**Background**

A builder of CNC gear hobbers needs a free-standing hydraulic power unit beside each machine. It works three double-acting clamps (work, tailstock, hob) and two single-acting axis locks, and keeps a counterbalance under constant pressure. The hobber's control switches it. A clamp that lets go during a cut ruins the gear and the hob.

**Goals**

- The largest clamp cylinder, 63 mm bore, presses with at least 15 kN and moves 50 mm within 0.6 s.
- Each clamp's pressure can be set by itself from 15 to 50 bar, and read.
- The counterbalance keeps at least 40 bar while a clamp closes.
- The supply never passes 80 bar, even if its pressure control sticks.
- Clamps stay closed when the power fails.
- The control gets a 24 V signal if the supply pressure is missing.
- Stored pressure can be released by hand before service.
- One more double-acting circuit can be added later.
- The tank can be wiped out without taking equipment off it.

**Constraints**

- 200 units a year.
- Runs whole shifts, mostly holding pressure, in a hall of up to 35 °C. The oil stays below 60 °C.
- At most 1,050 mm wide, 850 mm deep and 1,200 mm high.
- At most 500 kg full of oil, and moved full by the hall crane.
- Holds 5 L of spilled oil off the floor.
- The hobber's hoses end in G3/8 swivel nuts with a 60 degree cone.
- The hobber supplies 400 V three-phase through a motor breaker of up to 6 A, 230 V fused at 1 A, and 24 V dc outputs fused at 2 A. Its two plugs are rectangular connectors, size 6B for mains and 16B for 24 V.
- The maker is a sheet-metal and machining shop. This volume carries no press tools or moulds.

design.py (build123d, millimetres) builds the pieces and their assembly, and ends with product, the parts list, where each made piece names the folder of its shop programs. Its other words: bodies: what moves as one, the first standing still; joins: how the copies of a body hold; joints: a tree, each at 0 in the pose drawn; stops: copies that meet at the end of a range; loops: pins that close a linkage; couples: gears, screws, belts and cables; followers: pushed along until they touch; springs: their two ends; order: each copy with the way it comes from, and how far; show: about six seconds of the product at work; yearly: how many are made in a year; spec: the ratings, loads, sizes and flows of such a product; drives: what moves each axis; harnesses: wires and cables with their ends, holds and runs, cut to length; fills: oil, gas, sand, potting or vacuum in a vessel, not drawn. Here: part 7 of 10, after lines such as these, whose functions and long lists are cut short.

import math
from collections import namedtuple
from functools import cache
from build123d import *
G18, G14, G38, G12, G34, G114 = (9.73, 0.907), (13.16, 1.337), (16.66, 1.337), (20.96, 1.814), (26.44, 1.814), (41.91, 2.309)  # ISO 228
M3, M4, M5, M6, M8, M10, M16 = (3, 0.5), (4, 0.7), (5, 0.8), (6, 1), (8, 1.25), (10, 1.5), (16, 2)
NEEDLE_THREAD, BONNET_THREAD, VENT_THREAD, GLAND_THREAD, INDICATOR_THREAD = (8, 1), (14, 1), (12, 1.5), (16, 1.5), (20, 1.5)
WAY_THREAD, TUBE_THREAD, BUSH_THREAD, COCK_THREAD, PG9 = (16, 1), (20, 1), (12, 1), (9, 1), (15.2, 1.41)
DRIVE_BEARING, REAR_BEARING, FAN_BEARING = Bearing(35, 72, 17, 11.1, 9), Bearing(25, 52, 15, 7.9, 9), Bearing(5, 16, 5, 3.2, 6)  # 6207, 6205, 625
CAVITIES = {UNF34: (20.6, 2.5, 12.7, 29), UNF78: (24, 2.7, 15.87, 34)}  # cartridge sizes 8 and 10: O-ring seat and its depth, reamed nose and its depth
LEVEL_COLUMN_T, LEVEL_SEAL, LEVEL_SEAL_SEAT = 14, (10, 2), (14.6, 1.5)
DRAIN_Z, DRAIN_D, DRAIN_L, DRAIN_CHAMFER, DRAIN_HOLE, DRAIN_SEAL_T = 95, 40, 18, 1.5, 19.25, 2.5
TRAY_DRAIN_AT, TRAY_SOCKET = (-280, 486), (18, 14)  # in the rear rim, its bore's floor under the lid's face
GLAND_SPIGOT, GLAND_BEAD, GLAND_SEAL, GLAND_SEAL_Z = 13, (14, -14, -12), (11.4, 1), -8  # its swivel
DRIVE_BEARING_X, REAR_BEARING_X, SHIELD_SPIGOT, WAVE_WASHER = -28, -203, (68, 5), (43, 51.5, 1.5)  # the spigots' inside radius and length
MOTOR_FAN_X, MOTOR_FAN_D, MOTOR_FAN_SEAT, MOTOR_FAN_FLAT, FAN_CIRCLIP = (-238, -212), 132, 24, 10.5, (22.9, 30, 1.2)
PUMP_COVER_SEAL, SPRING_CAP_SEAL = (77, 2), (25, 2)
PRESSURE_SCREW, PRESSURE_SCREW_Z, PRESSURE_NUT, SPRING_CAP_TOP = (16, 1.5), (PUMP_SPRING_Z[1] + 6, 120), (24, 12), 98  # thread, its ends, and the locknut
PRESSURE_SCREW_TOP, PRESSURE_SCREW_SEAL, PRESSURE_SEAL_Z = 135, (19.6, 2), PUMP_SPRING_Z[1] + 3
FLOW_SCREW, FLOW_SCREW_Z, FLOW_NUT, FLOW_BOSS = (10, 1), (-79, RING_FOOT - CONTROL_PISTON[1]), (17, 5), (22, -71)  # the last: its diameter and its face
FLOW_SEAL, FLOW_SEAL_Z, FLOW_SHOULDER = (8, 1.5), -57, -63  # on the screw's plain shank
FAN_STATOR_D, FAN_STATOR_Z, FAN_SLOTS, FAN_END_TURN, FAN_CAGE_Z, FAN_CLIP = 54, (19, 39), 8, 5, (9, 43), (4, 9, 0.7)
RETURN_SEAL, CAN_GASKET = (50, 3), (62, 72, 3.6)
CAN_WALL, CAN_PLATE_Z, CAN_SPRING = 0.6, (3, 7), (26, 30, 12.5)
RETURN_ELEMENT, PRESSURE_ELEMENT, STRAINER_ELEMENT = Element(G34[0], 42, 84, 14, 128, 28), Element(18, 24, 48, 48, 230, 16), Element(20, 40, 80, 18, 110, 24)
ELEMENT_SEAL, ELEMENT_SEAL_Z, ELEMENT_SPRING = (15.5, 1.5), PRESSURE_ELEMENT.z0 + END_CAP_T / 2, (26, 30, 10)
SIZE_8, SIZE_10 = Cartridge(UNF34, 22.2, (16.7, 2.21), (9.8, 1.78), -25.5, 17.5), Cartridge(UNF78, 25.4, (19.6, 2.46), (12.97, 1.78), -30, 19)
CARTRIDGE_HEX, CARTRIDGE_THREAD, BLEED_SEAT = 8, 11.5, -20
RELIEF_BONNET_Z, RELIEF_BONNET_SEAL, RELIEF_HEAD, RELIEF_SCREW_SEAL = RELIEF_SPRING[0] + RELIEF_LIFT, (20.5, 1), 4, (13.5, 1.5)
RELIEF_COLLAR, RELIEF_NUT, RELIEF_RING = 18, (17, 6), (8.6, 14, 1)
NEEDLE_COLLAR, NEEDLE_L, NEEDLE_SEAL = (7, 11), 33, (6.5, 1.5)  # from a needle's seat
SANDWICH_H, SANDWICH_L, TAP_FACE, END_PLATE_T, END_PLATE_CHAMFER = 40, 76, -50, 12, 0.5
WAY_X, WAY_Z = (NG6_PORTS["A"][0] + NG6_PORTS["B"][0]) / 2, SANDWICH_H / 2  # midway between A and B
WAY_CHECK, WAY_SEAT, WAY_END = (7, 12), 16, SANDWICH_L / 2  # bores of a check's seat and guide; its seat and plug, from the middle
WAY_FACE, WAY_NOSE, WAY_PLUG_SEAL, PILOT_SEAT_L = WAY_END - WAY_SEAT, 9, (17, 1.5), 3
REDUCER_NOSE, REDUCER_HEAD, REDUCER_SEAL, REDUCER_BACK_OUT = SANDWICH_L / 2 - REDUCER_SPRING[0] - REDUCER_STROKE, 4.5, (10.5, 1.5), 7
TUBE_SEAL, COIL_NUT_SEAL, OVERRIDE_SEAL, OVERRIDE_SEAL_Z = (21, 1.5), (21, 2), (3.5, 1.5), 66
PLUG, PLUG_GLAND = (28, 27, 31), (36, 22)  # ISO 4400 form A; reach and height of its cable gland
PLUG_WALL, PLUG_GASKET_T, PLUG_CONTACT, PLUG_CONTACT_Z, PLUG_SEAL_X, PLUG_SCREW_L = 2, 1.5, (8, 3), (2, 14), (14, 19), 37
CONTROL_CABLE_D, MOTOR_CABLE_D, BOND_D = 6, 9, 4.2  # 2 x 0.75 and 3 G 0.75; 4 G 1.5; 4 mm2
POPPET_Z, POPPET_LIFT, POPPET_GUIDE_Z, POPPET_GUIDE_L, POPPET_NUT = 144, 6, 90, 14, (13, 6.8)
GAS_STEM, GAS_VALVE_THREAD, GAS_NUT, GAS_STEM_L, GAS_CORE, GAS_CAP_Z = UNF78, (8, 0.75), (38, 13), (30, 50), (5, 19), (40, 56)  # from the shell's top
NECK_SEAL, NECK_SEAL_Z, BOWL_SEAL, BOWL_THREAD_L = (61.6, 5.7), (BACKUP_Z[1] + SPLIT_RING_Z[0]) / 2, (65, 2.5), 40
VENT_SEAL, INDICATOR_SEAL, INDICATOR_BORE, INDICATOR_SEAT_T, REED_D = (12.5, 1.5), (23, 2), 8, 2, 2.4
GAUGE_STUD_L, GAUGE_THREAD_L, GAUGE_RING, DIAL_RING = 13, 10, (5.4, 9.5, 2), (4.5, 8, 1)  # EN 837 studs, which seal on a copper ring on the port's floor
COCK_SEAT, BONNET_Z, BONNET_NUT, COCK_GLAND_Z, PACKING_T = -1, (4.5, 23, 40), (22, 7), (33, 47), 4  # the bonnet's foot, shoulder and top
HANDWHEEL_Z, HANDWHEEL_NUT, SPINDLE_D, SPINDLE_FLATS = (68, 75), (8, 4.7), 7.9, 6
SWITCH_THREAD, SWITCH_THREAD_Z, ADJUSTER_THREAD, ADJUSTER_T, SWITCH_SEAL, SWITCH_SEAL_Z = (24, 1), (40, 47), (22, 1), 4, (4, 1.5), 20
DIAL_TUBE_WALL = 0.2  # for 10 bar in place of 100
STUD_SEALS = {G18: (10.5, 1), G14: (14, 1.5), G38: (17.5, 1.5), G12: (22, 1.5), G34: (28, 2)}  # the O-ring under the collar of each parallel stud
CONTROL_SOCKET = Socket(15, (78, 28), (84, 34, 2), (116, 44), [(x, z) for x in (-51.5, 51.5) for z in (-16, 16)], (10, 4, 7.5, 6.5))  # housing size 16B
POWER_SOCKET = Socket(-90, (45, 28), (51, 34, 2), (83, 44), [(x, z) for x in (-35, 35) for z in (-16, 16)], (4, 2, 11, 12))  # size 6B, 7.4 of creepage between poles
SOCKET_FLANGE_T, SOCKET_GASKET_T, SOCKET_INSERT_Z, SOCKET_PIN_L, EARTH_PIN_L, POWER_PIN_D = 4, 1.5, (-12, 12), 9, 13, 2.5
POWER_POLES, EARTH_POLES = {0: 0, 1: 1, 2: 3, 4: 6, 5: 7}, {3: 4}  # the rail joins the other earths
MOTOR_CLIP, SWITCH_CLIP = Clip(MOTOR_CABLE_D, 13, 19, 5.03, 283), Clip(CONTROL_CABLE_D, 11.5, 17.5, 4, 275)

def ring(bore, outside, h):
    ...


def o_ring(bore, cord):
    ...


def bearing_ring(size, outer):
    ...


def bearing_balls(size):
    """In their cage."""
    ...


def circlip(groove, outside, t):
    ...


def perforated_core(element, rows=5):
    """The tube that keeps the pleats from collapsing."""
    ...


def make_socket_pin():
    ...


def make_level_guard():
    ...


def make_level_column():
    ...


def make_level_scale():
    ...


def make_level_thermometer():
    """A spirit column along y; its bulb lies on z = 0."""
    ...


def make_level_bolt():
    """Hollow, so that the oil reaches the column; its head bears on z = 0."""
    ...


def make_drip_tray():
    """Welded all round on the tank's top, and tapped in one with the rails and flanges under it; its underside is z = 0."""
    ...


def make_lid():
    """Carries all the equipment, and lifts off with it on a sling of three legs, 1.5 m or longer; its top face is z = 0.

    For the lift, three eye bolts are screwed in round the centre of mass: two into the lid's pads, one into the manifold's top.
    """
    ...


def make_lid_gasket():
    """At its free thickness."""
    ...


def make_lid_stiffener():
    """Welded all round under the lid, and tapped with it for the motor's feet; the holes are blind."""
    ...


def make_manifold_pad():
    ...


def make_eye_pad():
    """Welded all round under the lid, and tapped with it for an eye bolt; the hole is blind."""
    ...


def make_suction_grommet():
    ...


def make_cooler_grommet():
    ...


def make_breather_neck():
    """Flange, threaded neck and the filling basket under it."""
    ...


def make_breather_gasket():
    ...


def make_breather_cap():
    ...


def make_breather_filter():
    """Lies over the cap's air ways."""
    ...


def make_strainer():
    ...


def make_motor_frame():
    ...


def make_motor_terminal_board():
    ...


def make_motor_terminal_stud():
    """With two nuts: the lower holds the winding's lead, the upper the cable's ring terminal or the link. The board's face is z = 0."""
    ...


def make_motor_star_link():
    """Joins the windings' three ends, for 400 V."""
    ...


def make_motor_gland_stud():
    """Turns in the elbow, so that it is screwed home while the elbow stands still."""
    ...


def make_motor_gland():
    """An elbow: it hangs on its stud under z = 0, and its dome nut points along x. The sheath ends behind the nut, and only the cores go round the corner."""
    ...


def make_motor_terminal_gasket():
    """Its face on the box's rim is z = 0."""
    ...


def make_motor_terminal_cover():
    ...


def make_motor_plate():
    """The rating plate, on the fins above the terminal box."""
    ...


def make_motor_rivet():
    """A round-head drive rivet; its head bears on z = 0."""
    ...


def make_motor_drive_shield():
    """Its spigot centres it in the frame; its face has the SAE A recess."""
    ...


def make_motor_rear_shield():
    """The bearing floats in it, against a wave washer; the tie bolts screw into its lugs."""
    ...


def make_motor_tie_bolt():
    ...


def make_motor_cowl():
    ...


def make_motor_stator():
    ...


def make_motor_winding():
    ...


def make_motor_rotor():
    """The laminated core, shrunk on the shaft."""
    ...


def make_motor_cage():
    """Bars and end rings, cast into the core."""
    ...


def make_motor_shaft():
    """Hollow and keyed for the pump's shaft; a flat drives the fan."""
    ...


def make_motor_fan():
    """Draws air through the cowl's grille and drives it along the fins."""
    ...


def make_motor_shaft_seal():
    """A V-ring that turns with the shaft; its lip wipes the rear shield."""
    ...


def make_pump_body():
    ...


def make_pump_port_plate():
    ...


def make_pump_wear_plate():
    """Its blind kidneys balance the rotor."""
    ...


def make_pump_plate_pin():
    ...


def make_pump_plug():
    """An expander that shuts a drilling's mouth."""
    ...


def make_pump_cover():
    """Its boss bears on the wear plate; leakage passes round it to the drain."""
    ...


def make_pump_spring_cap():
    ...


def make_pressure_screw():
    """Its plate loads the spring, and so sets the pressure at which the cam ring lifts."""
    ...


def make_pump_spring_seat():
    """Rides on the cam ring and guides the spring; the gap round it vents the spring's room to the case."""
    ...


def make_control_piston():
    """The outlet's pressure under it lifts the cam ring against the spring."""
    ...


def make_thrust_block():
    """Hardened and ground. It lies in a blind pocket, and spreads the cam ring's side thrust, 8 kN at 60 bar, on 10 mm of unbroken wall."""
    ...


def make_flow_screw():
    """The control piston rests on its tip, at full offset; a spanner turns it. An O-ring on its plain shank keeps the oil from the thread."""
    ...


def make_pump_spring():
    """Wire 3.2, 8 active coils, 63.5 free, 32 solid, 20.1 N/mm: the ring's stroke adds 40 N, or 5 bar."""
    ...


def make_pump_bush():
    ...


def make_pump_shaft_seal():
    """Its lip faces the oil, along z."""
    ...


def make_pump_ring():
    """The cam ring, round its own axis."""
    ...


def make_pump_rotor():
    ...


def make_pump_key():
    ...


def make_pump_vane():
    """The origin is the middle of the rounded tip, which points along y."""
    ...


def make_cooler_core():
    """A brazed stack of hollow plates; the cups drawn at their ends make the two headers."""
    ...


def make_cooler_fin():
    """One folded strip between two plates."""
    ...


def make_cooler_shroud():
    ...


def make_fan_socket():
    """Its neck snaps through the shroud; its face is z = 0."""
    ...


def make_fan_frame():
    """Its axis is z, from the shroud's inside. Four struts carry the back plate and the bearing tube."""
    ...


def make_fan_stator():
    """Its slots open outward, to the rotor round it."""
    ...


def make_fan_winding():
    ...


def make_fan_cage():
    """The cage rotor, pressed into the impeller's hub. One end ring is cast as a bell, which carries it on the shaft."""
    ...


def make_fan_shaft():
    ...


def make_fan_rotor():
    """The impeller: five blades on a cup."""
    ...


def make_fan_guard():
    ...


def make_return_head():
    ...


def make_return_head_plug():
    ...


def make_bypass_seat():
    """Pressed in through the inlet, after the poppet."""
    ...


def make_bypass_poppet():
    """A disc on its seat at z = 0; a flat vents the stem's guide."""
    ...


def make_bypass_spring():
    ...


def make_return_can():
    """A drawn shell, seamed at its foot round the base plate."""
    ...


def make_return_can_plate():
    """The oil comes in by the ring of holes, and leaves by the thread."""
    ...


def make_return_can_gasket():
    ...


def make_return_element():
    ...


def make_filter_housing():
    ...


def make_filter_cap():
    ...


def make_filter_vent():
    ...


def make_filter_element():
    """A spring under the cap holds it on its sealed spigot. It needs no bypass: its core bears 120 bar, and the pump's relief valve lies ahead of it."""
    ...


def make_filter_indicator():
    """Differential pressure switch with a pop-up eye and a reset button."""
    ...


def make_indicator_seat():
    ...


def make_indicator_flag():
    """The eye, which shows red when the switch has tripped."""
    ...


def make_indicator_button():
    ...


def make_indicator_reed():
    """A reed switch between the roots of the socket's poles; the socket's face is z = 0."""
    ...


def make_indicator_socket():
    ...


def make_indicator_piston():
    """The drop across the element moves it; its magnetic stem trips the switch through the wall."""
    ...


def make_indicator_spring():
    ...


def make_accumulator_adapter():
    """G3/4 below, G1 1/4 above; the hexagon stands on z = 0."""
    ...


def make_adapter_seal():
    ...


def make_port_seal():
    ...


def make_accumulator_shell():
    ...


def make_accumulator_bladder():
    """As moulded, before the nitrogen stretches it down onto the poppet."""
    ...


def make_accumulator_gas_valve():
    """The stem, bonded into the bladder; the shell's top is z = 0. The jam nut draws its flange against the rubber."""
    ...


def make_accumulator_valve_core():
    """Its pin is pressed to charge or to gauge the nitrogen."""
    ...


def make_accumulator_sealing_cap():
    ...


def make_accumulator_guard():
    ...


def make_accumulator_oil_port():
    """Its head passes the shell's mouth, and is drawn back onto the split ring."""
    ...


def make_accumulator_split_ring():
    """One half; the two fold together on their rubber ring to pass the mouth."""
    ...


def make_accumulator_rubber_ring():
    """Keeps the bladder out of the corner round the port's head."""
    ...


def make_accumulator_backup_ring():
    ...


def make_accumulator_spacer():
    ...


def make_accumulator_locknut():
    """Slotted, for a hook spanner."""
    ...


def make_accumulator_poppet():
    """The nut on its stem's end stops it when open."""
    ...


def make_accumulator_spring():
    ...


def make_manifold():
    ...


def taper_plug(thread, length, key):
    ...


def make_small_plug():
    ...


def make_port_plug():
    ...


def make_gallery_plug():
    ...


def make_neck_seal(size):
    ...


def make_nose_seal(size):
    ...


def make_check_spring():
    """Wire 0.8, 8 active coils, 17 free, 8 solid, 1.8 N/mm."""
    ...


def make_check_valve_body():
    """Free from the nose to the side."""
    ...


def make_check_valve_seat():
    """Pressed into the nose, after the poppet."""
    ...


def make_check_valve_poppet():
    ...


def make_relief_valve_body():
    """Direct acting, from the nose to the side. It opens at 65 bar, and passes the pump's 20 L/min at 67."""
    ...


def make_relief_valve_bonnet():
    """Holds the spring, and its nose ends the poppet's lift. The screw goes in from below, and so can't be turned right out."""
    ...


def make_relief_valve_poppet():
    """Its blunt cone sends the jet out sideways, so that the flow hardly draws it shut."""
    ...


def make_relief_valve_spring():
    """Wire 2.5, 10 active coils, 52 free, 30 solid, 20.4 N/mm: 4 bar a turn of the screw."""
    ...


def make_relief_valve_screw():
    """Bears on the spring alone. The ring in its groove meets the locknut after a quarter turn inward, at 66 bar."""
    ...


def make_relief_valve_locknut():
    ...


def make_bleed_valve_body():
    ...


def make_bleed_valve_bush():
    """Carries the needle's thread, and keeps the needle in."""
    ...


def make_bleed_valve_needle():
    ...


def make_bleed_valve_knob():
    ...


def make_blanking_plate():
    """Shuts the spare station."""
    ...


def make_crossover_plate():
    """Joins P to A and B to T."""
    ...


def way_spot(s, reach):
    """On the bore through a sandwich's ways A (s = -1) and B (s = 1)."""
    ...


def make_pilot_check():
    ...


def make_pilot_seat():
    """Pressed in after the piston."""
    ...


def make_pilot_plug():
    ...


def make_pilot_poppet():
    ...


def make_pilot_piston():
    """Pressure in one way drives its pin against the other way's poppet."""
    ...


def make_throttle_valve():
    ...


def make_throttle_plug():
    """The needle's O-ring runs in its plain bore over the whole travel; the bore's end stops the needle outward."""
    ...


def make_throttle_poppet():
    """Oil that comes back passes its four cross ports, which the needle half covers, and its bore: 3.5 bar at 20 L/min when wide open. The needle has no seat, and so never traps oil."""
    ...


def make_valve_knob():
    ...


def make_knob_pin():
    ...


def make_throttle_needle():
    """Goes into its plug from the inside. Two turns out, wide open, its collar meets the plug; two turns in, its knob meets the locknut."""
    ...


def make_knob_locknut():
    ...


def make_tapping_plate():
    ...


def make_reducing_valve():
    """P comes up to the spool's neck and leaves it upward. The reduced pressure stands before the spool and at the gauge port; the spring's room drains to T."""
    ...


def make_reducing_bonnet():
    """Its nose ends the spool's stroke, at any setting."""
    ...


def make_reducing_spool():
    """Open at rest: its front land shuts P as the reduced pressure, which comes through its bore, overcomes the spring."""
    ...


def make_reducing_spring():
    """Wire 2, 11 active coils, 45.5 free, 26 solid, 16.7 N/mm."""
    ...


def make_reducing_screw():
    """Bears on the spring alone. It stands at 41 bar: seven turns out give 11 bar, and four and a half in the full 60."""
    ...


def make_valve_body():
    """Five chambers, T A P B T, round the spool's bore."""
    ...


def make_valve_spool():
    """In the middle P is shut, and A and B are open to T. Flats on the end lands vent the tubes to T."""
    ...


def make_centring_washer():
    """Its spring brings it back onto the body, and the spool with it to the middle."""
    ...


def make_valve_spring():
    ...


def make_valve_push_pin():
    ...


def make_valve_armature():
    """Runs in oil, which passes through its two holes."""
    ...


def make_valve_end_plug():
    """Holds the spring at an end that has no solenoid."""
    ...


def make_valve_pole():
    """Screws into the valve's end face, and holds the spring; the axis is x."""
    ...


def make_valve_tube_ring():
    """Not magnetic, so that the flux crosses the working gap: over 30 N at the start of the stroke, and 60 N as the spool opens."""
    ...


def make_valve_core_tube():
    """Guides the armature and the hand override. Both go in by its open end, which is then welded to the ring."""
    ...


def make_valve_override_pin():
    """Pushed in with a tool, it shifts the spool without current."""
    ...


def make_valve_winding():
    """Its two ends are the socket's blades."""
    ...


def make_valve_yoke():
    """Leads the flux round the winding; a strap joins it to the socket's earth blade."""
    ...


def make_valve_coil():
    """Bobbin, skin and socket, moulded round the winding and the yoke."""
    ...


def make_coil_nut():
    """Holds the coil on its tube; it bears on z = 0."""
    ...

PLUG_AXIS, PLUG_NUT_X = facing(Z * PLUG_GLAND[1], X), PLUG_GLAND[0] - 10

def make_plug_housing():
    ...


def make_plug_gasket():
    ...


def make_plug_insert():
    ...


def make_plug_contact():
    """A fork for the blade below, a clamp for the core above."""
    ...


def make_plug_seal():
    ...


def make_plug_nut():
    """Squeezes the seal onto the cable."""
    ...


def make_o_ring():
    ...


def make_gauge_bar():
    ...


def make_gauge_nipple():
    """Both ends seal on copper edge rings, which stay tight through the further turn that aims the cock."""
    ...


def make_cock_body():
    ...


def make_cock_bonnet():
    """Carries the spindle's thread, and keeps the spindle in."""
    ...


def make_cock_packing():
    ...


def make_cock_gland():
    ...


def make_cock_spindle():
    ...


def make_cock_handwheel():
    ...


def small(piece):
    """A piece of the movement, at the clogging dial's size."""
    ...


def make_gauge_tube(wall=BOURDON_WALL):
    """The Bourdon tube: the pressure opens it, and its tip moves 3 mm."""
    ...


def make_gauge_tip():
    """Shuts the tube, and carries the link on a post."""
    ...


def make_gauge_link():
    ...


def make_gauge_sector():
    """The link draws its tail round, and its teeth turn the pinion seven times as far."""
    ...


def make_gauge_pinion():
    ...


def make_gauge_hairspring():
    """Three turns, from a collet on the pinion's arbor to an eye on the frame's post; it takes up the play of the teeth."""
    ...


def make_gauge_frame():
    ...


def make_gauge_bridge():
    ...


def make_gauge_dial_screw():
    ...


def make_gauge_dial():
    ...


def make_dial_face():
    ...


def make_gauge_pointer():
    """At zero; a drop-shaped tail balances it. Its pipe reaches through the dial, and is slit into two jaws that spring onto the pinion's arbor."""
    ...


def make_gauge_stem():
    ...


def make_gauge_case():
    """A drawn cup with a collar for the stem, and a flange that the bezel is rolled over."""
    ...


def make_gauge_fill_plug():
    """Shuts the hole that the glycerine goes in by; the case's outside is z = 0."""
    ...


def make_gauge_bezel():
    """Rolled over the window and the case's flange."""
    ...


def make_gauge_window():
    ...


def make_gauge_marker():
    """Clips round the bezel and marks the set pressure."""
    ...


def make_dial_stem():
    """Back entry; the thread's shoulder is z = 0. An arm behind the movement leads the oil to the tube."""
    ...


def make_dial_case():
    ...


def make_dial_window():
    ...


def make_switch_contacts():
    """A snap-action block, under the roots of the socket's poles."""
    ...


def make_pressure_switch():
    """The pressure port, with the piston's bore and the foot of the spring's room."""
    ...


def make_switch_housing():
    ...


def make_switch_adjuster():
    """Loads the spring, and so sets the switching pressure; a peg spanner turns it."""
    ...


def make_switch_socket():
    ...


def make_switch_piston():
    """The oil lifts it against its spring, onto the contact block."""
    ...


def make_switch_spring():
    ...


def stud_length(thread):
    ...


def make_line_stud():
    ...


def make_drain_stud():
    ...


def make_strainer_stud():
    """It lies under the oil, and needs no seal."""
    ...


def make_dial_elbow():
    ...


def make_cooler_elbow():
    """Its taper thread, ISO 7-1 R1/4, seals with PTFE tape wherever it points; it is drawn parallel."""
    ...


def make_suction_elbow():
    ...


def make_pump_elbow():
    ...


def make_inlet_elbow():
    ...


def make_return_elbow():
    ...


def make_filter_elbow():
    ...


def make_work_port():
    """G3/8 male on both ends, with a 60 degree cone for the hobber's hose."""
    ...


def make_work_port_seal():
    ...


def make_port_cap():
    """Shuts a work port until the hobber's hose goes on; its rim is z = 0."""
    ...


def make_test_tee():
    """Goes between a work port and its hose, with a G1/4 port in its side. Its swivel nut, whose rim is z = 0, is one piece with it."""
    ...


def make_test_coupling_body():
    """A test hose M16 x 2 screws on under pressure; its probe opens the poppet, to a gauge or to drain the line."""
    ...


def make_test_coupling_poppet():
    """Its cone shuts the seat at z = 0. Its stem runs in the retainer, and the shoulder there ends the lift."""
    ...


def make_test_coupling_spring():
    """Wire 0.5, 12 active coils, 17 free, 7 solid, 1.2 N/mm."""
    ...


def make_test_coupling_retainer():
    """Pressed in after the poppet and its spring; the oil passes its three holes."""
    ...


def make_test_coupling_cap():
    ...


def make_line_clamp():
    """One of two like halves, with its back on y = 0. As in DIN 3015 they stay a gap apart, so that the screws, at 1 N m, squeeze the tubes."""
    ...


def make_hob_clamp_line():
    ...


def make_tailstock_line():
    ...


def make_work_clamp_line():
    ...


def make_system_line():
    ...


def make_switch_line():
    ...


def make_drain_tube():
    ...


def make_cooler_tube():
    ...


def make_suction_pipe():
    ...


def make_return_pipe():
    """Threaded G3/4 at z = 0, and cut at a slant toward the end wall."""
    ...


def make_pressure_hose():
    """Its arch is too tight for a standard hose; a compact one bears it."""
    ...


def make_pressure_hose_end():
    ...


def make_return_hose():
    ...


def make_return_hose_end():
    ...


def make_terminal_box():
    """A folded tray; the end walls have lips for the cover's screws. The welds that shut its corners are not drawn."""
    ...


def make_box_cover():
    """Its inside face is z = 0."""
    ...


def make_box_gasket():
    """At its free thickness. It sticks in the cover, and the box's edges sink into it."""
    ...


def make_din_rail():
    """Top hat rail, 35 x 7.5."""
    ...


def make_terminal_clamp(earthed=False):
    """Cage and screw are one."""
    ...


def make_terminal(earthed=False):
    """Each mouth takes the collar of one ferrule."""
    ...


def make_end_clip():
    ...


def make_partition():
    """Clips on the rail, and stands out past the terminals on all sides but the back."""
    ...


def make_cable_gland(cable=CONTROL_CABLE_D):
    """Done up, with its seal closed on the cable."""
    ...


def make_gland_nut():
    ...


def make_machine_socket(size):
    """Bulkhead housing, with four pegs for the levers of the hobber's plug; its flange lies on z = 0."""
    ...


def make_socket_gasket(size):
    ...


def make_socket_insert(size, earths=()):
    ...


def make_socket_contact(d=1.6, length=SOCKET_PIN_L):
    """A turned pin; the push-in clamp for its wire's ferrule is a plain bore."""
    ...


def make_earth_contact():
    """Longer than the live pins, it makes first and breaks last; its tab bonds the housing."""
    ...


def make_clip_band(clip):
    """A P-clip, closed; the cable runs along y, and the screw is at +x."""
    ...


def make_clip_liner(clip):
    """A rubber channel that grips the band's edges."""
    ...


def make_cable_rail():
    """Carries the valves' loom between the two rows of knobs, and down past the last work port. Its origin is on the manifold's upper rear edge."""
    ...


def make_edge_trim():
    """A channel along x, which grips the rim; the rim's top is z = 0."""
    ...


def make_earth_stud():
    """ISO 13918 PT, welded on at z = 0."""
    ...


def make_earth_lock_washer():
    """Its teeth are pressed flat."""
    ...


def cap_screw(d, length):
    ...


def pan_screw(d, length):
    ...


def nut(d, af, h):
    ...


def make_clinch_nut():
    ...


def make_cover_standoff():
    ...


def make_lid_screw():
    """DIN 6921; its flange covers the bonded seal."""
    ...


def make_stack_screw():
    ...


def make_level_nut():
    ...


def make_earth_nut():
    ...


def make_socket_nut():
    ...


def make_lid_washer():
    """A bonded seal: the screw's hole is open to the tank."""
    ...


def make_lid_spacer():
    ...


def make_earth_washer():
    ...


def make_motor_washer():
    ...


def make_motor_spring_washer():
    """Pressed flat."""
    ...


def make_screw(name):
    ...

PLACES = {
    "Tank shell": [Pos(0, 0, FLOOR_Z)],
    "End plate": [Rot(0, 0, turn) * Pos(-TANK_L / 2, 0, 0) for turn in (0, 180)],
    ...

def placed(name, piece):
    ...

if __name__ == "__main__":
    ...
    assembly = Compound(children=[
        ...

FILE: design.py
        *placed("Level guard", make_level_guard()),  # Level guard
        *placed("Level column", make_level_column()),  # Level column
        *placed("Level scale", make_level_scale()),  # Level scale
        *placed("Level thermometer", make_level_thermometer()),  # Level thermometer
        *placed("Level seal", o_ring(*LEVEL_SEAL)),  # Level seal
        *placed("Level bolt", make_level_bolt()),  # Level bolt
        *placed("Level nut", make_level_nut()),  # Level nut
        *placed("Drip tray", make_drip_tray()),  # Drip tray
        *placed("Lid gasket", make_lid_gasket()),  # Lid gasket
        *placed("Lid spacer", make_lid_spacer()),  # Lid spacer
        *placed("Lid", make_lid()),  # Lid
        *placed("Lid stiffener", make_lid_stiffener()),  # Lid stiffener
        *placed("Manifold pad", make_manifold_pad()),  # Manifold pad
        *placed("Eye pad", make_eye_pad()),  # Eye pad
        *placed("Tray socket", ring(G14[0], *TRAY_SOCKET)),  # Tray socket
        *placed("Tray plug", taper_plug(G14, 10, 7)),  # Tray plug
        *placed("Lid washer", make_lid_washer()),  # Lid washer
        *placed("Lid screw", make_lid_screw()),  # Lid screw
        *placed("Suction grommet", make_suction_grommet()),  # Suction grommet
        *placed("Cooler grommet", make_cooler_grommet()),  # Cooler grommet
        *placed("Breather gasket", make_breather_gasket()),  # Breather gasket
        *placed("Breather neck", make_breather_neck()),  # Breather neck
        *placed("Breather cap", make_breather_cap()),  # Breather cap
        *placed("Breather filter", make_breather_filter()),  # Breather filter
        *placed("Breather screw", make_screw("Breather screw")),  # Breather screw
        *placed("Motor frame", make_motor_frame()),  # Motor frame
        *placed("Motor terminal board", make_motor_terminal_board()),  # Motor terminal board
        *placed("Motor terminal stud", make_motor_terminal_stud()),  # Motor terminal stud
        *placed("Motor star link", make_motor_star_link()),  # Motor star link
        *placed("Motor terminal gasket", make_motor_terminal_gasket()),  # Motor terminal gasket
        *placed("Motor cover screw", make_screw("Motor cover screw")),  # Motor cover screw
        *placed("Motor earth screw", pan_screw(4, 6)),  # Motor earth screw
        *placed("Motor gland", make_motor_gland()),  # Motor gland
        *placed("Motor gland stud", make_motor_gland_stud()),  # Motor gland stud
        *placed("Motor gland seal", o_ring(*GLAND_SEAL)),  # Motor gland seal
        *placed("Motor terminal cover", make_motor_terminal_cover()),  # Motor terminal cover
        *placed("Motor plate", make_motor_plate()),  # Motor plate
        *placed("Motor rivet", make_motor_rivet()),  # Motor rivet
        *placed("Motor drive shield", make_motor_drive_shield()),  # Motor drive shield
        *placed("Motor rear shield", make_motor_rear_shield()),  # Motor rear shield
        *placed("Motor cowl", make_motor_cowl()),  # Motor cowl
        *placed("Motor stator", make_motor_stator()),  # Motor stator
        *placed("Motor winding", make_motor_winding()),  # Motor winding
        *placed("Motor rotor", make_motor_rotor()),  # Motor rotor
        *placed("Motor cage", make_motor_cage()),  # Motor cage
        *placed("Motor shaft", make_motor_shaft()),  # Motor shaft
        *placed("Motor fan", make_motor_fan()),  # Motor fan
        *placed("Motor fan circlip", circlip(*FAN_CIRCLIP)),  # Motor fan circlip
        *placed("Motor shaft seal", make_motor_shaft_seal()),  # Motor shaft seal
        *placed("Motor tie bolt", make_motor_tie_bolt()),  # Motor tie bolt
        *placed("Motor wave washer", ring(*WAVE_WASHER)),  # Motor wave washer
        *placed("Pump body", make_pump_body()),  # Pump body
        *placed("Pump cover", make_pump_cover()),  # Pump cover
        *placed("Pump rotor", make_pump_rotor()),  # Pump rotor
        *placed("Pump key", make_pump_key()),  # Pump key
        *placed("Pump port plate", make_pump_port_plate()),  # Pump port plate
        *placed("Pump wear plate", make_pump_wear_plate()),  # Pump wear plate
        *placed("Pump plate pin", make_pump_plate_pin()),  # Pump plate pin
        *placed("Pump plug", make_pump_plug()),  # Pump plug
        *placed("Motor drive bearing", bearing_ring(DRIVE_BEARING, outer=True)),  # Motor drive bearing
        *placed("Motor drive bearing race", bearing_ring(DRIVE_BEARING, outer=False)),  # Motor drive bearing race
        *placed("Motor drive bearing balls", bearing_balls(DRIVE_BEARING)),  # Motor drive bearing balls
        *placed("Motor rear bearing", bearing_ring(REAR_BEARING, outer=True)),  # Motor rear bearing
        *placed("Motor rear bearing race", bearing_ring(REAR_BEARING, outer=False)),  # Motor rear bearing race
        *placed("Motor rear bearing balls", bearing_balls(REAR_BEARING)),  # Motor rear bearing balls
        *placed("Motor washer", make_motor_washer()),  # Motor washer
        *placed("Motor spring washer", make_motor_spring_washer()),  # Motor spring washer
        *placed("Motor screw", make_screw("Motor screw")),  # Motor screw
        *placed("Pump ring", make_pump_ring()),  # Pump ring
        *placed("Pump vane", make_pump_vane()),  # Pump vane
        *placed("Pump spring cap", make_pump_spring_cap()),  # Pump spring cap
        *placed("Pressure screw", make_pressure_screw()),  # Pressure screw
        *placed("Pressure locknut", nut(PRESSURE_SCREW[0], *PRESSURE_NUT)),  # Pressure locknut
        *placed("Flow screw", make_flow_screw()),  # Flow screw
        *placed("Flow locknut", nut(FLOW_SCREW[0], *FLOW_NUT)),  # Flow locknut
        *placed("Pump spring", make_pump_spring()),  # Pump spring
        *placed("Pump spring seat", make_pump_spring_seat()),  # Pump spring seat
        *placed("Control piston", make_control_piston()),  # Control piston
        *placed("Thrust block", make_thrust_block()),  # Thrust block
        *placed("Pressure screw seal", o_ring(*PRESSURE_SCREW_SEAL)),  # Pressure screw seal
        *placed("Flow seal", o_ring(*FLOW_SEAL)),  # Flow seal
        *placed("Pump bush", make_pump_bush()),  # Pump bush
        *placed("Pump shaft seal", make_pump_shaft_seal()),  # Pump shaft seal
        *placed("Pump cover seal", o_ring(*PUMP_COVER_SEAL)),  # Pump cover seal
        *placed("Spring cap seal", o_ring(*SPRING_CAP_SEAL)),  # Spring cap seal
        *placed("Housing screw", make_screw("Housing screw")),  # Housing screw
        *placed("Spring cap screw", make_screw("Spring cap screw")),  # Spring cap screw
        *placed("Pump screw", make_screw("Pump screw")),  # Pump screw
        *placed("Cooler core", make_cooler_core()),  # Cooler core
        *placed("Cooler fin", make_cooler_fin()),  # Cooler fin
        *placed("Cooler shroud", make_cooler_shroud()),  # Cooler shroud
        *placed("Shroud screw", make_screw("Shroud screw")),  # Shroud screw
        *placed("Fan frame", make_fan_frame()),  # Fan frame
        *placed("Fan rotor", make_fan_rotor()),  # Fan rotor
        *placed("Fan stator", make_fan_stator()),  # Fan stator
        *placed("Fan winding", make_fan_winding()),  # Fan winding
        *placed("Fan cage", make_fan_cage()),  # Fan cage
        *placed("Fan shaft", make_fan_shaft()),  # Fan shaft
        *placed("Fan circlip", circlip(*FAN_CLIP)),  # Fan circlip
        *placed("Fan bearing", bearing_ring(FAN_BEARING, outer=True)),  # Fan bearing
        *placed("Fan bearing race", bearing_ring(FAN_BEARING, outer=False)),  # Fan bearing race
        *placed("Fan bearing balls", bearing_balls(FAN_BEARING)),  # Fan bearing balls
        *placed("Fan socket", make_fan_socket()),  # Fan socket
        *placed("Fan pin", make_socket_pin()),  # Fan pin
        *placed("Fan guard", make_fan_guard()),  # Fan guard
        *placed("Guard screw", make_screw("Guard screw")),  # Guard screw
        *placed("Cooler screw", make_screw("Cooler screw")),  # Cooler screw
        *placed("Return head", make_return_head()),  # Return head
        *placed("Return head seal", o_ring(*RETURN_SEAL)),  # Return head seal
        *placed("Bypass poppet", make_bypass_poppet()),  # Bypass poppet
        *placed("Bypass spring", make_bypass_spring()),  # Bypass spring
        *placed("Bypass seat", make_bypass_seat()),  # Bypass seat
        *placed("Return head plug", make_return_head_plug()),  # Return head plug
        *placed("Return plug seal", o_ring(*STUD_SEALS[G18])),  # Return plug seal
        *placed("Return can", make_return_can()),  # Return can
        *placed("Return can gasket", make_return_can_gasket()),  # Return can gasket
        *placed("Return element", make_return_element()),  # Return element
        *placed("Return core", perforated_core(RETURN_ELEMENT)),  # Return core
        *placed("Return can plate", make_return_can_plate()),  # Return can plate
        *placed("Return can spring", ring(*CAN_SPRING)),  # Return can spring
        *placed("Return filter screw", make_screw("Return filter screw")),  # Return filter screw
        *placed("Return pipe", make_return_pipe()),  # Return pipe
        *placed("Dial case", make_dial_case()),  # Dial case
        *placed("Dial stem", make_dial_stem()),  # Dial stem
        *placed("Dial tube", small(make_gauge_tube(DIAL_TUBE_WALL))),  # Dial tube
        *placed("Dial tip", small(make_gauge_tip())),  # Dial tip
        *placed("Dial link", small(make_gauge_link())),  # Dial link
        *placed("Dial sector", small(make_gauge_sector())),  # Dial sector
        *placed("Dial pinion", small(make_gauge_pinion())),  # Dial pinion
        *placed("Dial hairspring", small(make_gauge_hairspring())),  # Dial hairspring
        *placed("Dial frame", small(make_gauge_frame())),  # Dial frame
        *placed("Dial bridge", small(make_gauge_bridge())),  # Dial bridge
        *placed("Dial screw", small(make_gauge_dial_screw())),  # Dial screw
        *placed("Dial face", make_dial_face()),  # Dial face
        *placed("Dial pointer", small(make_gauge_pointer())),  # Dial pointer
        *placed("Dial window", make_dial_window()),  # Dial window
        *placed("Manifold", make_manifold()),  # Manifold
        *placed("Manifold screw", make_screw("Manifold screw")),  # Manifold screw
        *placed("Small plug", make_small_plug()),  # Small plug
        *placed("Port plug", make_port_plug()),  # Port plug
        *placed("Gallery plug", make_gallery_plug()),  # Gallery plug
        *placed("Work port seal", make_work_port_seal()),  # Work port seal
        *placed("Work port", make_work_port()),  # Work port
        *placed("Port cap", make_port_cap()),  # Port cap
        *placed("Test tee", make_test_tee()),  # Test tee
        *placed("Test coupling body", make_test_coupling_body()),  # Test coupling body
        *placed("Test coupling poppet", make_test_coupling_poppet()),  # Test coupling poppet
        *placed("Test coupling spring", make_test_coupling_spring()),  # Test coupling spring
        *placed("Test coupling retainer", make_test_coupling_retainer()),  # Test coupling retainer
        *placed("Test coupling cap", make_test_coupling_cap()),  # Test coupling cap
        *placed("Check valve body", make_check_valve_body()),  # Check valve body
        *placed("Check valve seat", make_check_valve_seat()),  # Check valve seat
        *placed("Check valve poppet", make_check_valve_poppet()),  # Check valve poppet
        *placed("Check valve spring", make_check_spring()),  # Check valve spring
        *placed("Check valve neck seal", make_neck_seal(SIZE_10)),  # Check valve neck seal
        *placed("Check valve nose seal", make_nose_seal(SIZE_10)),  # Check valve nose seal
        *placed("Relief valve body", make_relief_valve_body()),  # Relief valve body
        *placed("Relief valve bonnet", make_relief_valve_bonnet()),  # Relief valve bonnet
        *placed("Relief valve bonnet seal", o_ring(*RELIEF_BONNET_SEAL)),  # Relief valve bonnet seal
        *placed("Relief valve screw seal", o_ring(*RELIEF_SCREW_SEAL)),  # Relief valve screw seal
        *placed("Relief valve poppet", make_relief_valve_poppet()),  # Relief valve poppet
        *placed("Relief valve spring", make_relief_valve_spring()),  # Relief valve spring
        *placed("Relief valve screw", make_relief_valve_screw()),  # Relief valve screw
        *placed("Relief valve locknut", make_relief_valve_locknut()),  # Relief valve locknut
        *placed("Relief valve stop ring", circlip(*RELIEF_RING)),  # Relief valve stop ring
        *placed("Relief valve neck seal", make_neck_seal(SIZE_10)),  # Relief valve neck seal
        *placed("Relief valve nose seal", make_nose_seal(SIZE_10)),  # Relief valve nose seal
        *placed("Bleed valve neck seal", make_neck_seal(SIZE_8)),  # Bleed valve neck seal
        *placed("Bleed valve nose seal", make_nose_seal(SIZE_8)),  # Bleed valve nose seal
        *placed("Bleed valve body", make_bleed_valve_body()),  # Bleed valve body
        *placed("Bleed valve bush", make_bleed_valve_bush()),  # Bleed valve bush
        *placed("Bleed valve needle", make_bleed_valve_needle()),  # Bleed valve needle
        *placed("Bleed valve needle seal", o_ring(*NEEDLE_SEAL)),  # Bleed valve needle seal
        *placed("Bleed valve screw", cap_screw(4, 10)),  # Bleed valve screw
        *placed("Bleed valve knob", make_bleed_valve_knob()),  # Bleed valve knob
        *placed("Valve O-ring", make_o_ring()),  # Valve O-ring
        *placed("Blanking plate", make_blanking_plate()),  # Blanking plate
        *placed("Pilot check", make_pilot_check()),  # Pilot check
        *placed("Pilot seat", make_pilot_seat()),  # Pilot seat
        *placed("Pilot plug", make_pilot_plug()),  # Pilot plug
        *placed("Pilot plug seal", o_ring(*WAY_PLUG_SEAL)),  # Pilot plug seal
        *placed("Pilot poppet", make_pilot_poppet()),  # Pilot poppet
        *placed("Pilot spring", make_check_spring()),  # Pilot spring
        *placed("Pilot piston", make_pilot_piston()),  # Pilot piston
        *placed("Throttle valve", make_throttle_valve()),  # Throttle valve
        *placed("Throttle plug", make_throttle_plug()),  # Throttle plug
        *placed("Throttle plug seal", o_ring(*WAY_PLUG_SEAL)),  # Throttle plug seal
        *placed("Throttle needle seal", o_ring(*NEEDLE_SEAL)),  # Throttle needle seal
        *placed("Throttle poppet", make_throttle_poppet()),  # Throttle poppet
        *placed("Throttle spring", make_check_spring()),  # Throttle spring
        *placed("Throttle needle", make_throttle_needle()),  # Throttle needle
        *placed("Reducing valve", make_reducing_valve()),  # Reducing valve
        *placed("Reducing bonnet", make_reducing_bonnet()),  # Reducing bonnet
        *placed("Reducing bonnet seal", o_ring(*WAY_PLUG_SEAL)),  # Reducing bonnet seal
        *placed("Reducing screw seal", o_ring(*REDUCER_SEAL)),  # Reducing screw seal
        *placed("Reducing spool", make_reducing_spool()),  # Reducing spool
        *placed("Reducing spring", make_reducing_spring()),  # Reducing spring
        *placed("Reducing screw", make_reducing_screw()),  # Reducing screw
        *placed("Knob locknut", make_knob_locknut()),  # Knob locknut
        *placed("Valve knob", make_valve_knob()),  # Valve knob
        *placed("Knob pin", make_knob_pin()),  # Knob pin
        *placed("Tapping plate", make_tapping_plate()),  # Tapping plate
        *placed("Crossover plate", make_crossover_plate()),  # Crossover plate
        *placed("Valve body", make_valve_body()),  # Valve body
        *placed("Valve spool", make_valve_spool()),  # Valve spool
        *placed("Centring washer", make_centring_washer()),  # Centring washer
        *placed("Valve push pin", make_valve_push_pin()),  # Valve push pin
        *placed("Valve armature", make_valve_armature()),  # Valve armature
        *placed("Valve override pin", make_valve_override_pin()),  # Valve override pin
        *placed("Valve override seal", o_ring(*OVERRIDE_SEAL)),  # Valve override seal
        *placed("Valve core tube", make_valve_core_tube()),  # Valve core tube
        *placed("Valve pole", make_valve_pole()),  # Valve pole
        *placed("Valve tube ring", make_valve_tube_ring()),  # Valve tube ring
        *placed("Valve end plug", make_valve_end_plug()),  # Valve end plug
        *placed("Valve tube seal", o_ring(*TUBE_SEAL)),  # Valve tube seal
        *placed("Valve coil", make_valve_coil()),  # Valve coil
        *placed("Valve winding", make_valve_winding()),  # Valve winding
        *placed("Valve yoke", make_valve_yoke()),  # Valve yoke
        *placed("Coil nut seal", o_ring(*COIL_NUT_SEAL)),  # Coil nut seal
        *placed("Coil nut", make_coil_nut()),  # Coil nut
        *placed("Valve spring", make_valve_spring()),  # Valve spring
        *placed("Plate screw", make_screw("Plate screw")),  # Plate screw
        *placed("Valve screw", make_screw("Valve screw")),  # Valve screw
        *placed("Stack screw", make_stack_screw()),  # Stack screw
        *placed("Short stack screw", make_screw("Short stack screw")),  # Short stack screw
        *placed("Coil plug", make_plug_housing()),  # Coil plug
        *placed("Fan plug", make_plug_housing()),  # Fan plug
        *placed("Switch plug", make_plug_housing()),  # Switch plug
        *placed("Plug gasket", make_plug_gasket()),  # Plug gasket
        *placed("Plug insert", make_plug_insert()),  # Plug insert
        *placed("Plug contact", make_plug_contact()),  # Plug contact
        *placed("Plug screw", pan_screw(3, PLUG_SCREW_L)),  # Plug screw
        *placed("Plug seal", make_plug_seal()),  # Plug seal
        *placed("Plug nut", make_plug_nut()),  # Plug nut
        *placed("Filter housing", make_filter_housing()),  # Filter housing
        *placed("Filter bowl seal", o_ring(*BOWL_SEAL)),  # Filter bowl seal
        *placed("Element seal", o_ring(*ELEMENT_SEAL)),  # Element seal
        *placed("Element spring", ring(*ELEMENT_SPRING)),  # Element spring
        *placed("Filter cap", make_filter_cap()),  # Filter cap
        *placed("Filter element", make_filter_element()),  # Filter element
        *placed("Filter core", perforated_core(PRESSURE_ELEMENT)),  # Filter core
        *placed("Filter vent", make_filter_vent()),  # Filter vent
        *placed("Vent seal", o_ring(*VENT_SEAL)),  # Vent seal
        *placed("Filter indicator", make_filter_indicator()),  # Filter indicator
        *placed("Indicator piston", make_indicator_piston()),  # Indicator piston
        *placed("Indicator spring", make_indicator_spring()),  # Indicator spring

        *placed("Indicator seat", make_indicator_seat()),  # Indicator seat
        *placed("Indicator seal", o_ring(*INDICATOR_SEAL)),  # Indicator seal
        *placed("Indicator flag", make_indicator_flag()),  # Indicator flag
        *placed("Indicator button", make_indicator_button()),  # Indicator button
        *placed("Indicator socket", make_indicator_socket()),  # Indicator socket
        *placed("Indicator reed", make_indicator_reed()),  # Indicator reed
        *placed("Indicator pin", make_socket_pin()),  # Indicator pin
        *placed("Accumulator adapter", make_accumulator_adapter()),  # Accumulator adapter
        *placed("Port seal", make_port_seal()),  # Port seal
        *placed("Adapter seal", make_adapter_seal()),  # Adapter seal
        *placed("Accumulator shell", make_accumulator_shell()),  # Accumulator shell
        *placed("Accumulator bladder", make_accumulator_bladder()),  # Accumulator bladder
        *placed("Accumulator gas valve", make_accumulator_gas_valve()),  # Accumulator gas valve
        *placed("Accumulator valve core", make_accumulator_valve_core()),  # Accumulator valve core
        *placed("Accumulator sealing cap", make_accumulator_sealing_cap()),  # Accumulator sealing cap
        *placed("Accumulator jam nut", nut(GAS_STEM[0], *GAS_NUT)),  # Accumulator jam nut
        *placed("Accumulator guard", make_accumulator_guard()),  # Accumulator guard
        *placed("Accumulator oil port", make_accumulator_oil_port()),  # Accumulator oil port
        *placed("Accumulator neck seal", o_ring(*NECK_SEAL)),  # Accumulator neck seal
        *placed("Accumulator split ring", make_accumulator_split_ring()),  # Accumulator split ring
        *placed("Accumulator rubber ring", make_accumulator_rubber_ring()),  # Accumulator rubber ring
        *placed("Accumulator backup ring", make_accumulator_backup_ring()),  # Accumulator backup ring
        *placed("Accumulator spacer", make_accumulator_spacer()),  # Accumulator spacer
        *placed("Accumulator locknut", make_accumulator_locknut()),  # Accumulator locknut
        *placed("Accumulator poppet", make_accumulator_poppet()),  # Accumulator poppet
        *placed("Accumulator poppet nut", nut(M8[0], *POPPET_NUT)),  # Accumulator poppet nut
        *placed("Accumulator spring", make_accumulator_spring()),  # Accumulator spring
        *placed("Gauge bar", make_gauge_bar()),  # Gauge bar
        *placed("Bar screw", make_screw("Bar screw")),  # Bar screw
        *placed("Bar fixing screw", make_screw("Bar fixing screw")),  # Bar fixing screw
        *placed("Gauge nipple", make_gauge_nipple()),  # Gauge nipple
        *placed("Gauge ring", ring(*GAUGE_RING)),  # Gauge ring
        *placed("Dial ring", ring(*DIAL_RING)),  # Dial ring
        *placed("Line O-ring", o_ring(*STUD_SEALS[G18])),  # Line O-ring
        *placed("Drain O-ring", o_ring(*STUD_SEALS[G14])),  # Drain O-ring
        *placed("Pressure O-ring", o_ring(*STUD_SEALS[G38])),  # Pressure O-ring
        *placed("Suction O-ring", o_ring(*STUD_SEALS[G12])),  # Suction O-ring
        *placed("Return O-ring", o_ring(*STUD_SEALS[G34])),  # Return O-ring
        *placed("Cock body", make_cock_body()),  # Cock body
        *placed("Cock bonnet", make_cock_bonnet()),  # Cock bonnet
        *placed("Cock locknut", nut(BONNET_THREAD[0], *BONNET_NUT)),  # Cock locknut
        *placed("Cock packing", make_cock_packing()),  # Cock packing
        *placed("Cock gland", make_cock_gland()),  # Cock gland
        *placed("Cock spindle", make_cock_spindle()),  # Cock spindle
        *placed("Cock handwheel", make_cock_handwheel()),  # Cock handwheel
        *placed("Cock wheel nut", nut(M5[0], *HANDWHEEL_NUT)),  # Cock wheel nut
        *placed("Gauge stem", make_gauge_stem()),  # Gauge stem
        *placed("Gauge case", make_gauge_case()),  # Gauge case
        *placed("Gauge tube", make_gauge_tube()),  # Gauge tube
        *placed("Gauge tip", make_gauge_tip()),  # Gauge tip
        *placed("Gauge link", make_gauge_link()),  # Gauge link
        *placed("Gauge sector", make_gauge_sector()),  # Gauge sector
        *placed("Gauge pinion", make_gauge_pinion()),  # Gauge pinion
        *placed("Gauge hairspring", make_gauge_hairspring()),  # Gauge hairspring
        *placed("Gauge frame", make_gauge_frame()),  # Gauge frame
        *placed("Gauge bridge", make_gauge_bridge()),  # Gauge bridge
        *placed("Gauge dial screw", make_gauge_dial_screw()),  # Gauge dial screw
        *placed("Gauge bezel", make_gauge_bezel()),  # Gauge bezel
        *placed("Gauge fill plug", make_gauge_fill_plug()),  # Gauge fill plug
        *placed("Gauge dial", make_gauge_dial()),  # Gauge dial
        *placed("Gauge pointer", make_gauge_pointer()),  # Gauge pointer
        *placed("Gauge window", make_gauge_window()),  # Gauge window
        *placed("Gauge marker", make_gauge_marker()),  # Gauge marker
        *placed("Pressure switch", make_pressure_switch()),  # Pressure switch
        *placed("Switch housing", make_switch_housing()),  # Switch housing
        *placed("Switch adjuster", make_switch_adjuster()),  # Switch adjuster
        *placed("Switch seal", o_ring(*SWITCH_SEAL)),  # Switch seal
        *placed("Switch socket", make_switch_socket()),  # Switch socket
        *placed("Switch pin", make_socket_pin()),  # Switch pin
        *placed("Switch contacts", make_switch_contacts()),  # Switch contacts
        *placed("Switch piston", make_switch_piston()),  # Switch piston
        *placed("Switch spring", make_switch_spring()),  # Switch spring
        *placed("Line stud", make_line_stud()),  # Line stud
        *placed("Drain stud", make_drain_stud()),  # Drain stud
        *placed("Strainer stud", make_strainer_stud()),  # Strainer stud
        *placed("Strainer", make_strainer()),  # Strainer
        *placed("Strainer core", perforated_core(STRAINER_ELEMENT)),  # Strainer core
        *placed("Dial elbow", make_dial_elbow()),  # Dial elbow
        *placed("Cooler elbow", make_cooler_elbow()),  # Cooler elbow
        *placed("Suction elbow", make_suction_elbow()),  # Suction elbow
        *placed("Pump elbow", make_pump_elbow()),  # Pump elbow
        *placed("Inlet elbow", make_inlet_elbow()),  # Inlet elbow
        *placed("Return elbow", make_return_elbow()),  # Return elbow
        *placed("Filter elbow", make_filter_elbow()),  # Filter elbow
        *placed("Hob clamp line", make_hob_clamp_line()),  # Hob clamp line
        *placed("Tailstock line", make_tailstock_line()),  # Tailstock line
        *placed("Work clamp line", make_work_clamp_line()),  # Work clamp line
        *placed("System line", make_system_line()),  # System line
        *placed("Switch line", make_switch_line()),  # Switch line
        *placed("Line clamp", make_line_clamp()),  # Line clamp
        *placed("Drain tube", make_drain_tube()),  # Drain tube
        *placed("Cooler tube", make_cooler_tube()),  # Cooler tube
        *placed("Suction pipe", make_suction_pipe()),  # Suction pipe
        *placed("Pressure hose", make_pressure_hose()),  # Pressure hose
        *placed("Pressure hose end", make_pressure_hose_end()),  # Pressure hose end
        *placed("Return hose", make_return_hose()),  # Return hose
        *placed("Return hose end", make_return_hose_end()),  # Return hose end
        *placed("Terminal box", make_terminal_box()),  # Terminal box
        *placed("Box screw", make_screw("Box screw")),  # Box screw
        *placed("Clinch nut", make_clinch_nut()),  # Clinch nut
        *placed("Cover standoff", make_cover_standoff()),  # Cover standoff
        *placed("DIN rail", make_din_rail()),  # DIN rail
        *placed("Terminal", make_terminal()),  # Terminal
        *placed("Earth terminal", make_terminal(earthed=True)),  # Earth terminal
        *placed("Terminal clamp", make_terminal_clamp()),  # Terminal clamp
        *placed("Earth terminal clamp", make_terminal_clamp(earthed=True)),  # Earth terminal clamp
        *placed("End clip", make_end_clip()),  # End clip
        *placed("Partition", make_partition()),  # Partition
        *placed("Cable gland", make_cable_gland()),  # Cable gland
        *placed("Power gland", make_cable_gland(MOTOR_CABLE_D)),  # Power gland
        *placed("Bond gland", make_cable_gland(BOND_D)),  # Bond gland
        *placed("Gland nut", make_gland_nut()),  # Gland nut
        *placed("Machine socket", make_machine_socket(CONTROL_SOCKET)),  # Machine socket
        *placed("Socket gasket", make_socket_gasket(CONTROL_SOCKET)),  # Socket gasket
        *placed("Socket insert", make_socket_insert(CONTROL_SOCKET)),  # Socket insert
        *placed("Socket contact", make_socket_contact()),  # Socket contact
        *placed("Power socket", make_machine_socket(POWER_SOCKET)),  # Power socket
        *placed("Power socket gasket", make_socket_gasket(POWER_SOCKET)),  # Power socket gasket
        *placed("Power insert", make_socket_insert(POWER_SOCKET, EARTH_POLES.values())),  # Power insert
        *placed("Power contact", make_socket_contact(POWER_PIN_D)),  # Power contact
        *placed("Earth contact", make_earth_contact()),  # Earth contact
        *placed("Socket screw", make_screw("Socket screw")),  # Socket screw
        *placed("Socket nut", make_socket_nut()),  # Socket nut
        *placed("Box gasket", make_box_gasket()),  # Box gasket
        *placed("Box cover", make_box_cover()),  # Box cover
        *placed("Panel screw", make_screw("Panel screw")),  # Panel screw
        *placed("Motor cable clip band", make_clip_band(MOTOR_CLIP)),  # Motor cable clip band
        *placed("Motor cable clip liner", make_clip_liner(MOTOR_CLIP)),  # Motor cable clip liner
        *placed("Switch cable clip band", make_clip_band(SWITCH_CLIP)),  # Switch cable clip band
        *placed("Switch cable clip liner", make_clip_liner(SWITCH_CLIP)),  # Switch cable clip liner
        *placed("Clip screw", make_screw("Clip screw")),  # Clip screw
        *placed("Cable rail", make_cable_rail()),  # Cable rail
        *placed("Edge trim", make_edge_trim()),  # Edge trim
        *placed("Earth stud", make_earth_stud()),  # Earth stud
        *placed("Earth washer", make_earth_washer()),  # Earth washer
        *placed("Earth lock washer", make_earth_lock_washer()),  # Earth lock washer
        *placed("Earth nut", make_earth_nut()),  # Earth nut
    ])


# ---------------------------------------------------------------- product

def each(*names):
    """All copies of these pieces."""
    return [f"{name}-{k + 1}" for name in names for k in range(len(PLACES[name]))]


def xyz(v):
    return [round(c, 3) for c in v]


def thread(male, size, start, end):
    ends = [xyz(p) if isinstance(p, tuple) else [0, 0, p] for p in (start, end)]
    return {"male": male, "d": size[0], "pitch": size[1], "from": ends[0], "to": ends[1]}


def tapped_holes(drillings):
    """Each thread begins under its counterbores."""
    depth = lambda hole, kind: max([depth for cut, d, depth in hole.cuts if cut == kind and d >= hole.thread[0]], default=0)
    return [thread(False, hole.thread, *[tuple(hole.mouth + hole.way * depth(hole, kind)) for kind in ("counterbore", "tap")]) for hole in drillings if hole.thread]


def made(name, material, finish, **more):
    return {name: {"folder": name.lower().replace(" ", "_"), "material": material, "finish": finish, **more}}


def unit(sold_as, **pieces):
    """The pieces of one bought unit, each as (material, finish, grams, threads...)."""
    return {name.replace("_", " "): {"bought": sold_as, "material": material, "finish": finish, "grams": grams, **({"threads": threads} if threads else {})}
            for name, (material, finish, grams, *threads) in pieces.items()}


def cartridge_thread(size):
    return thread(True, size.thread, -CAVITIES[size.thread][1], -CARTRIDGE_THREAD)


def needle_thread(seat, size):
    return thread(True, size, seat + NEEDLE_COLLAR[1], seat + NEEDLE_L)


def movement(kind, size, tube_grams):
    """The pieces of a gauge's movement, for its unit."""
    grams = {"tube": tube_grams, "tip": 0.7, "link": 0.3, "sector": 0.6, "pinion": 0.25, "hairspring": 0.05, "frame": 3.2, "bridge": 2.8}
    springy = {"tube": ("phosphor bronze", "copper"), "hairspring": ("phosphor bronze", "copper")}
    return {f"{kind}_pointer": ("brass", BLACK, round(0.4 * size ** 3, 3)), **{f"{kind}_{part}": (*springy.get(part, ("brass", "brass")), round(g * size ** 3, 3)) for part, g in grams.items()}}


def fitting(name, sold_as, sizes, grams):
    port, outlet, *_, reach, leg = sizes
    threads = [thread(True, port, 0, -stud_length(port))]
    if isinstance(outlet, tuple):
        threads.append(thread(outlet != G18, outlet, (leg, 0, reach), (leg - (9 if outlet == G18 else 14), 0, reach)))
    return unit(sold_as, **{name: ("steel", "brass", grams, *threads)})


STEEL = "mild steel S235"
TANK_GREY, MOTOR_GREY, PUMP_GREY, RED, YELLOW, BLACK = "#c8d1d4 paint", "#54575a paint", "#403e40 paint", "#b8141a paint", "#f5c000 paint", "#1c1c1e paint"
PLUG_THREAD, GAUGE_PORT = thread(False, PG9, *[(x, 0, PLUG_GLAND[1]) for x in (PLUG_NUT_X, PLUG_SEAL_X[1])]), thread(False, G18, (TAP_FACE, 0, WAY_Z), (TAP_FACE + 10, 0, WAY_Z))
WAY_PORTS = [thread(False, WAY_THREAD, tuple(way_spot(s, WAY_END)), tuple(way_spot(s, WAY_END - WAY_NOSE))) for s in (-1, 1)]
WAY_PLUG_THREAD = thread(True, WAY_THREAD, WAY_FACE, WAY_FACE - WAY_NOSE)
TINY_SEAL, SMALL_SEAL, LARGE_SEAL, SMALL_SPRING = ("rubber NBR", "black rubber", 0.05), ("rubber NBR", "black rubber", 0.2), ("rubber NBR", "black rubber", 1.5), ("spring steel", "steel", 0.6)
SOCKET_PIN, SOCKET_THREAD = ("brass", "zinc steel", 0.9), thread(False, M3, 0, -8)

pieces = {
    **made("Tank shell", STEEL, TANK_GREY), **made("End plate", STEEL, TANK_GREY), **made("Top rail", STEEL, TANK_GREY), **made("Baffle", STEEL, TANK_GREY),
    **made("Hook", STEEL, TANK_GREY), **made("Crossbar", STEEL, TANK_GREY), **made("Cover spacer", STEEL, TANK_GREY), **made("Nameplate pad", STEEL, TANK_GREY),
    **made("Drain boss", STEEL, TANK_GREY, threads=[thread(False, G12, DRAIN_L, 0)]),
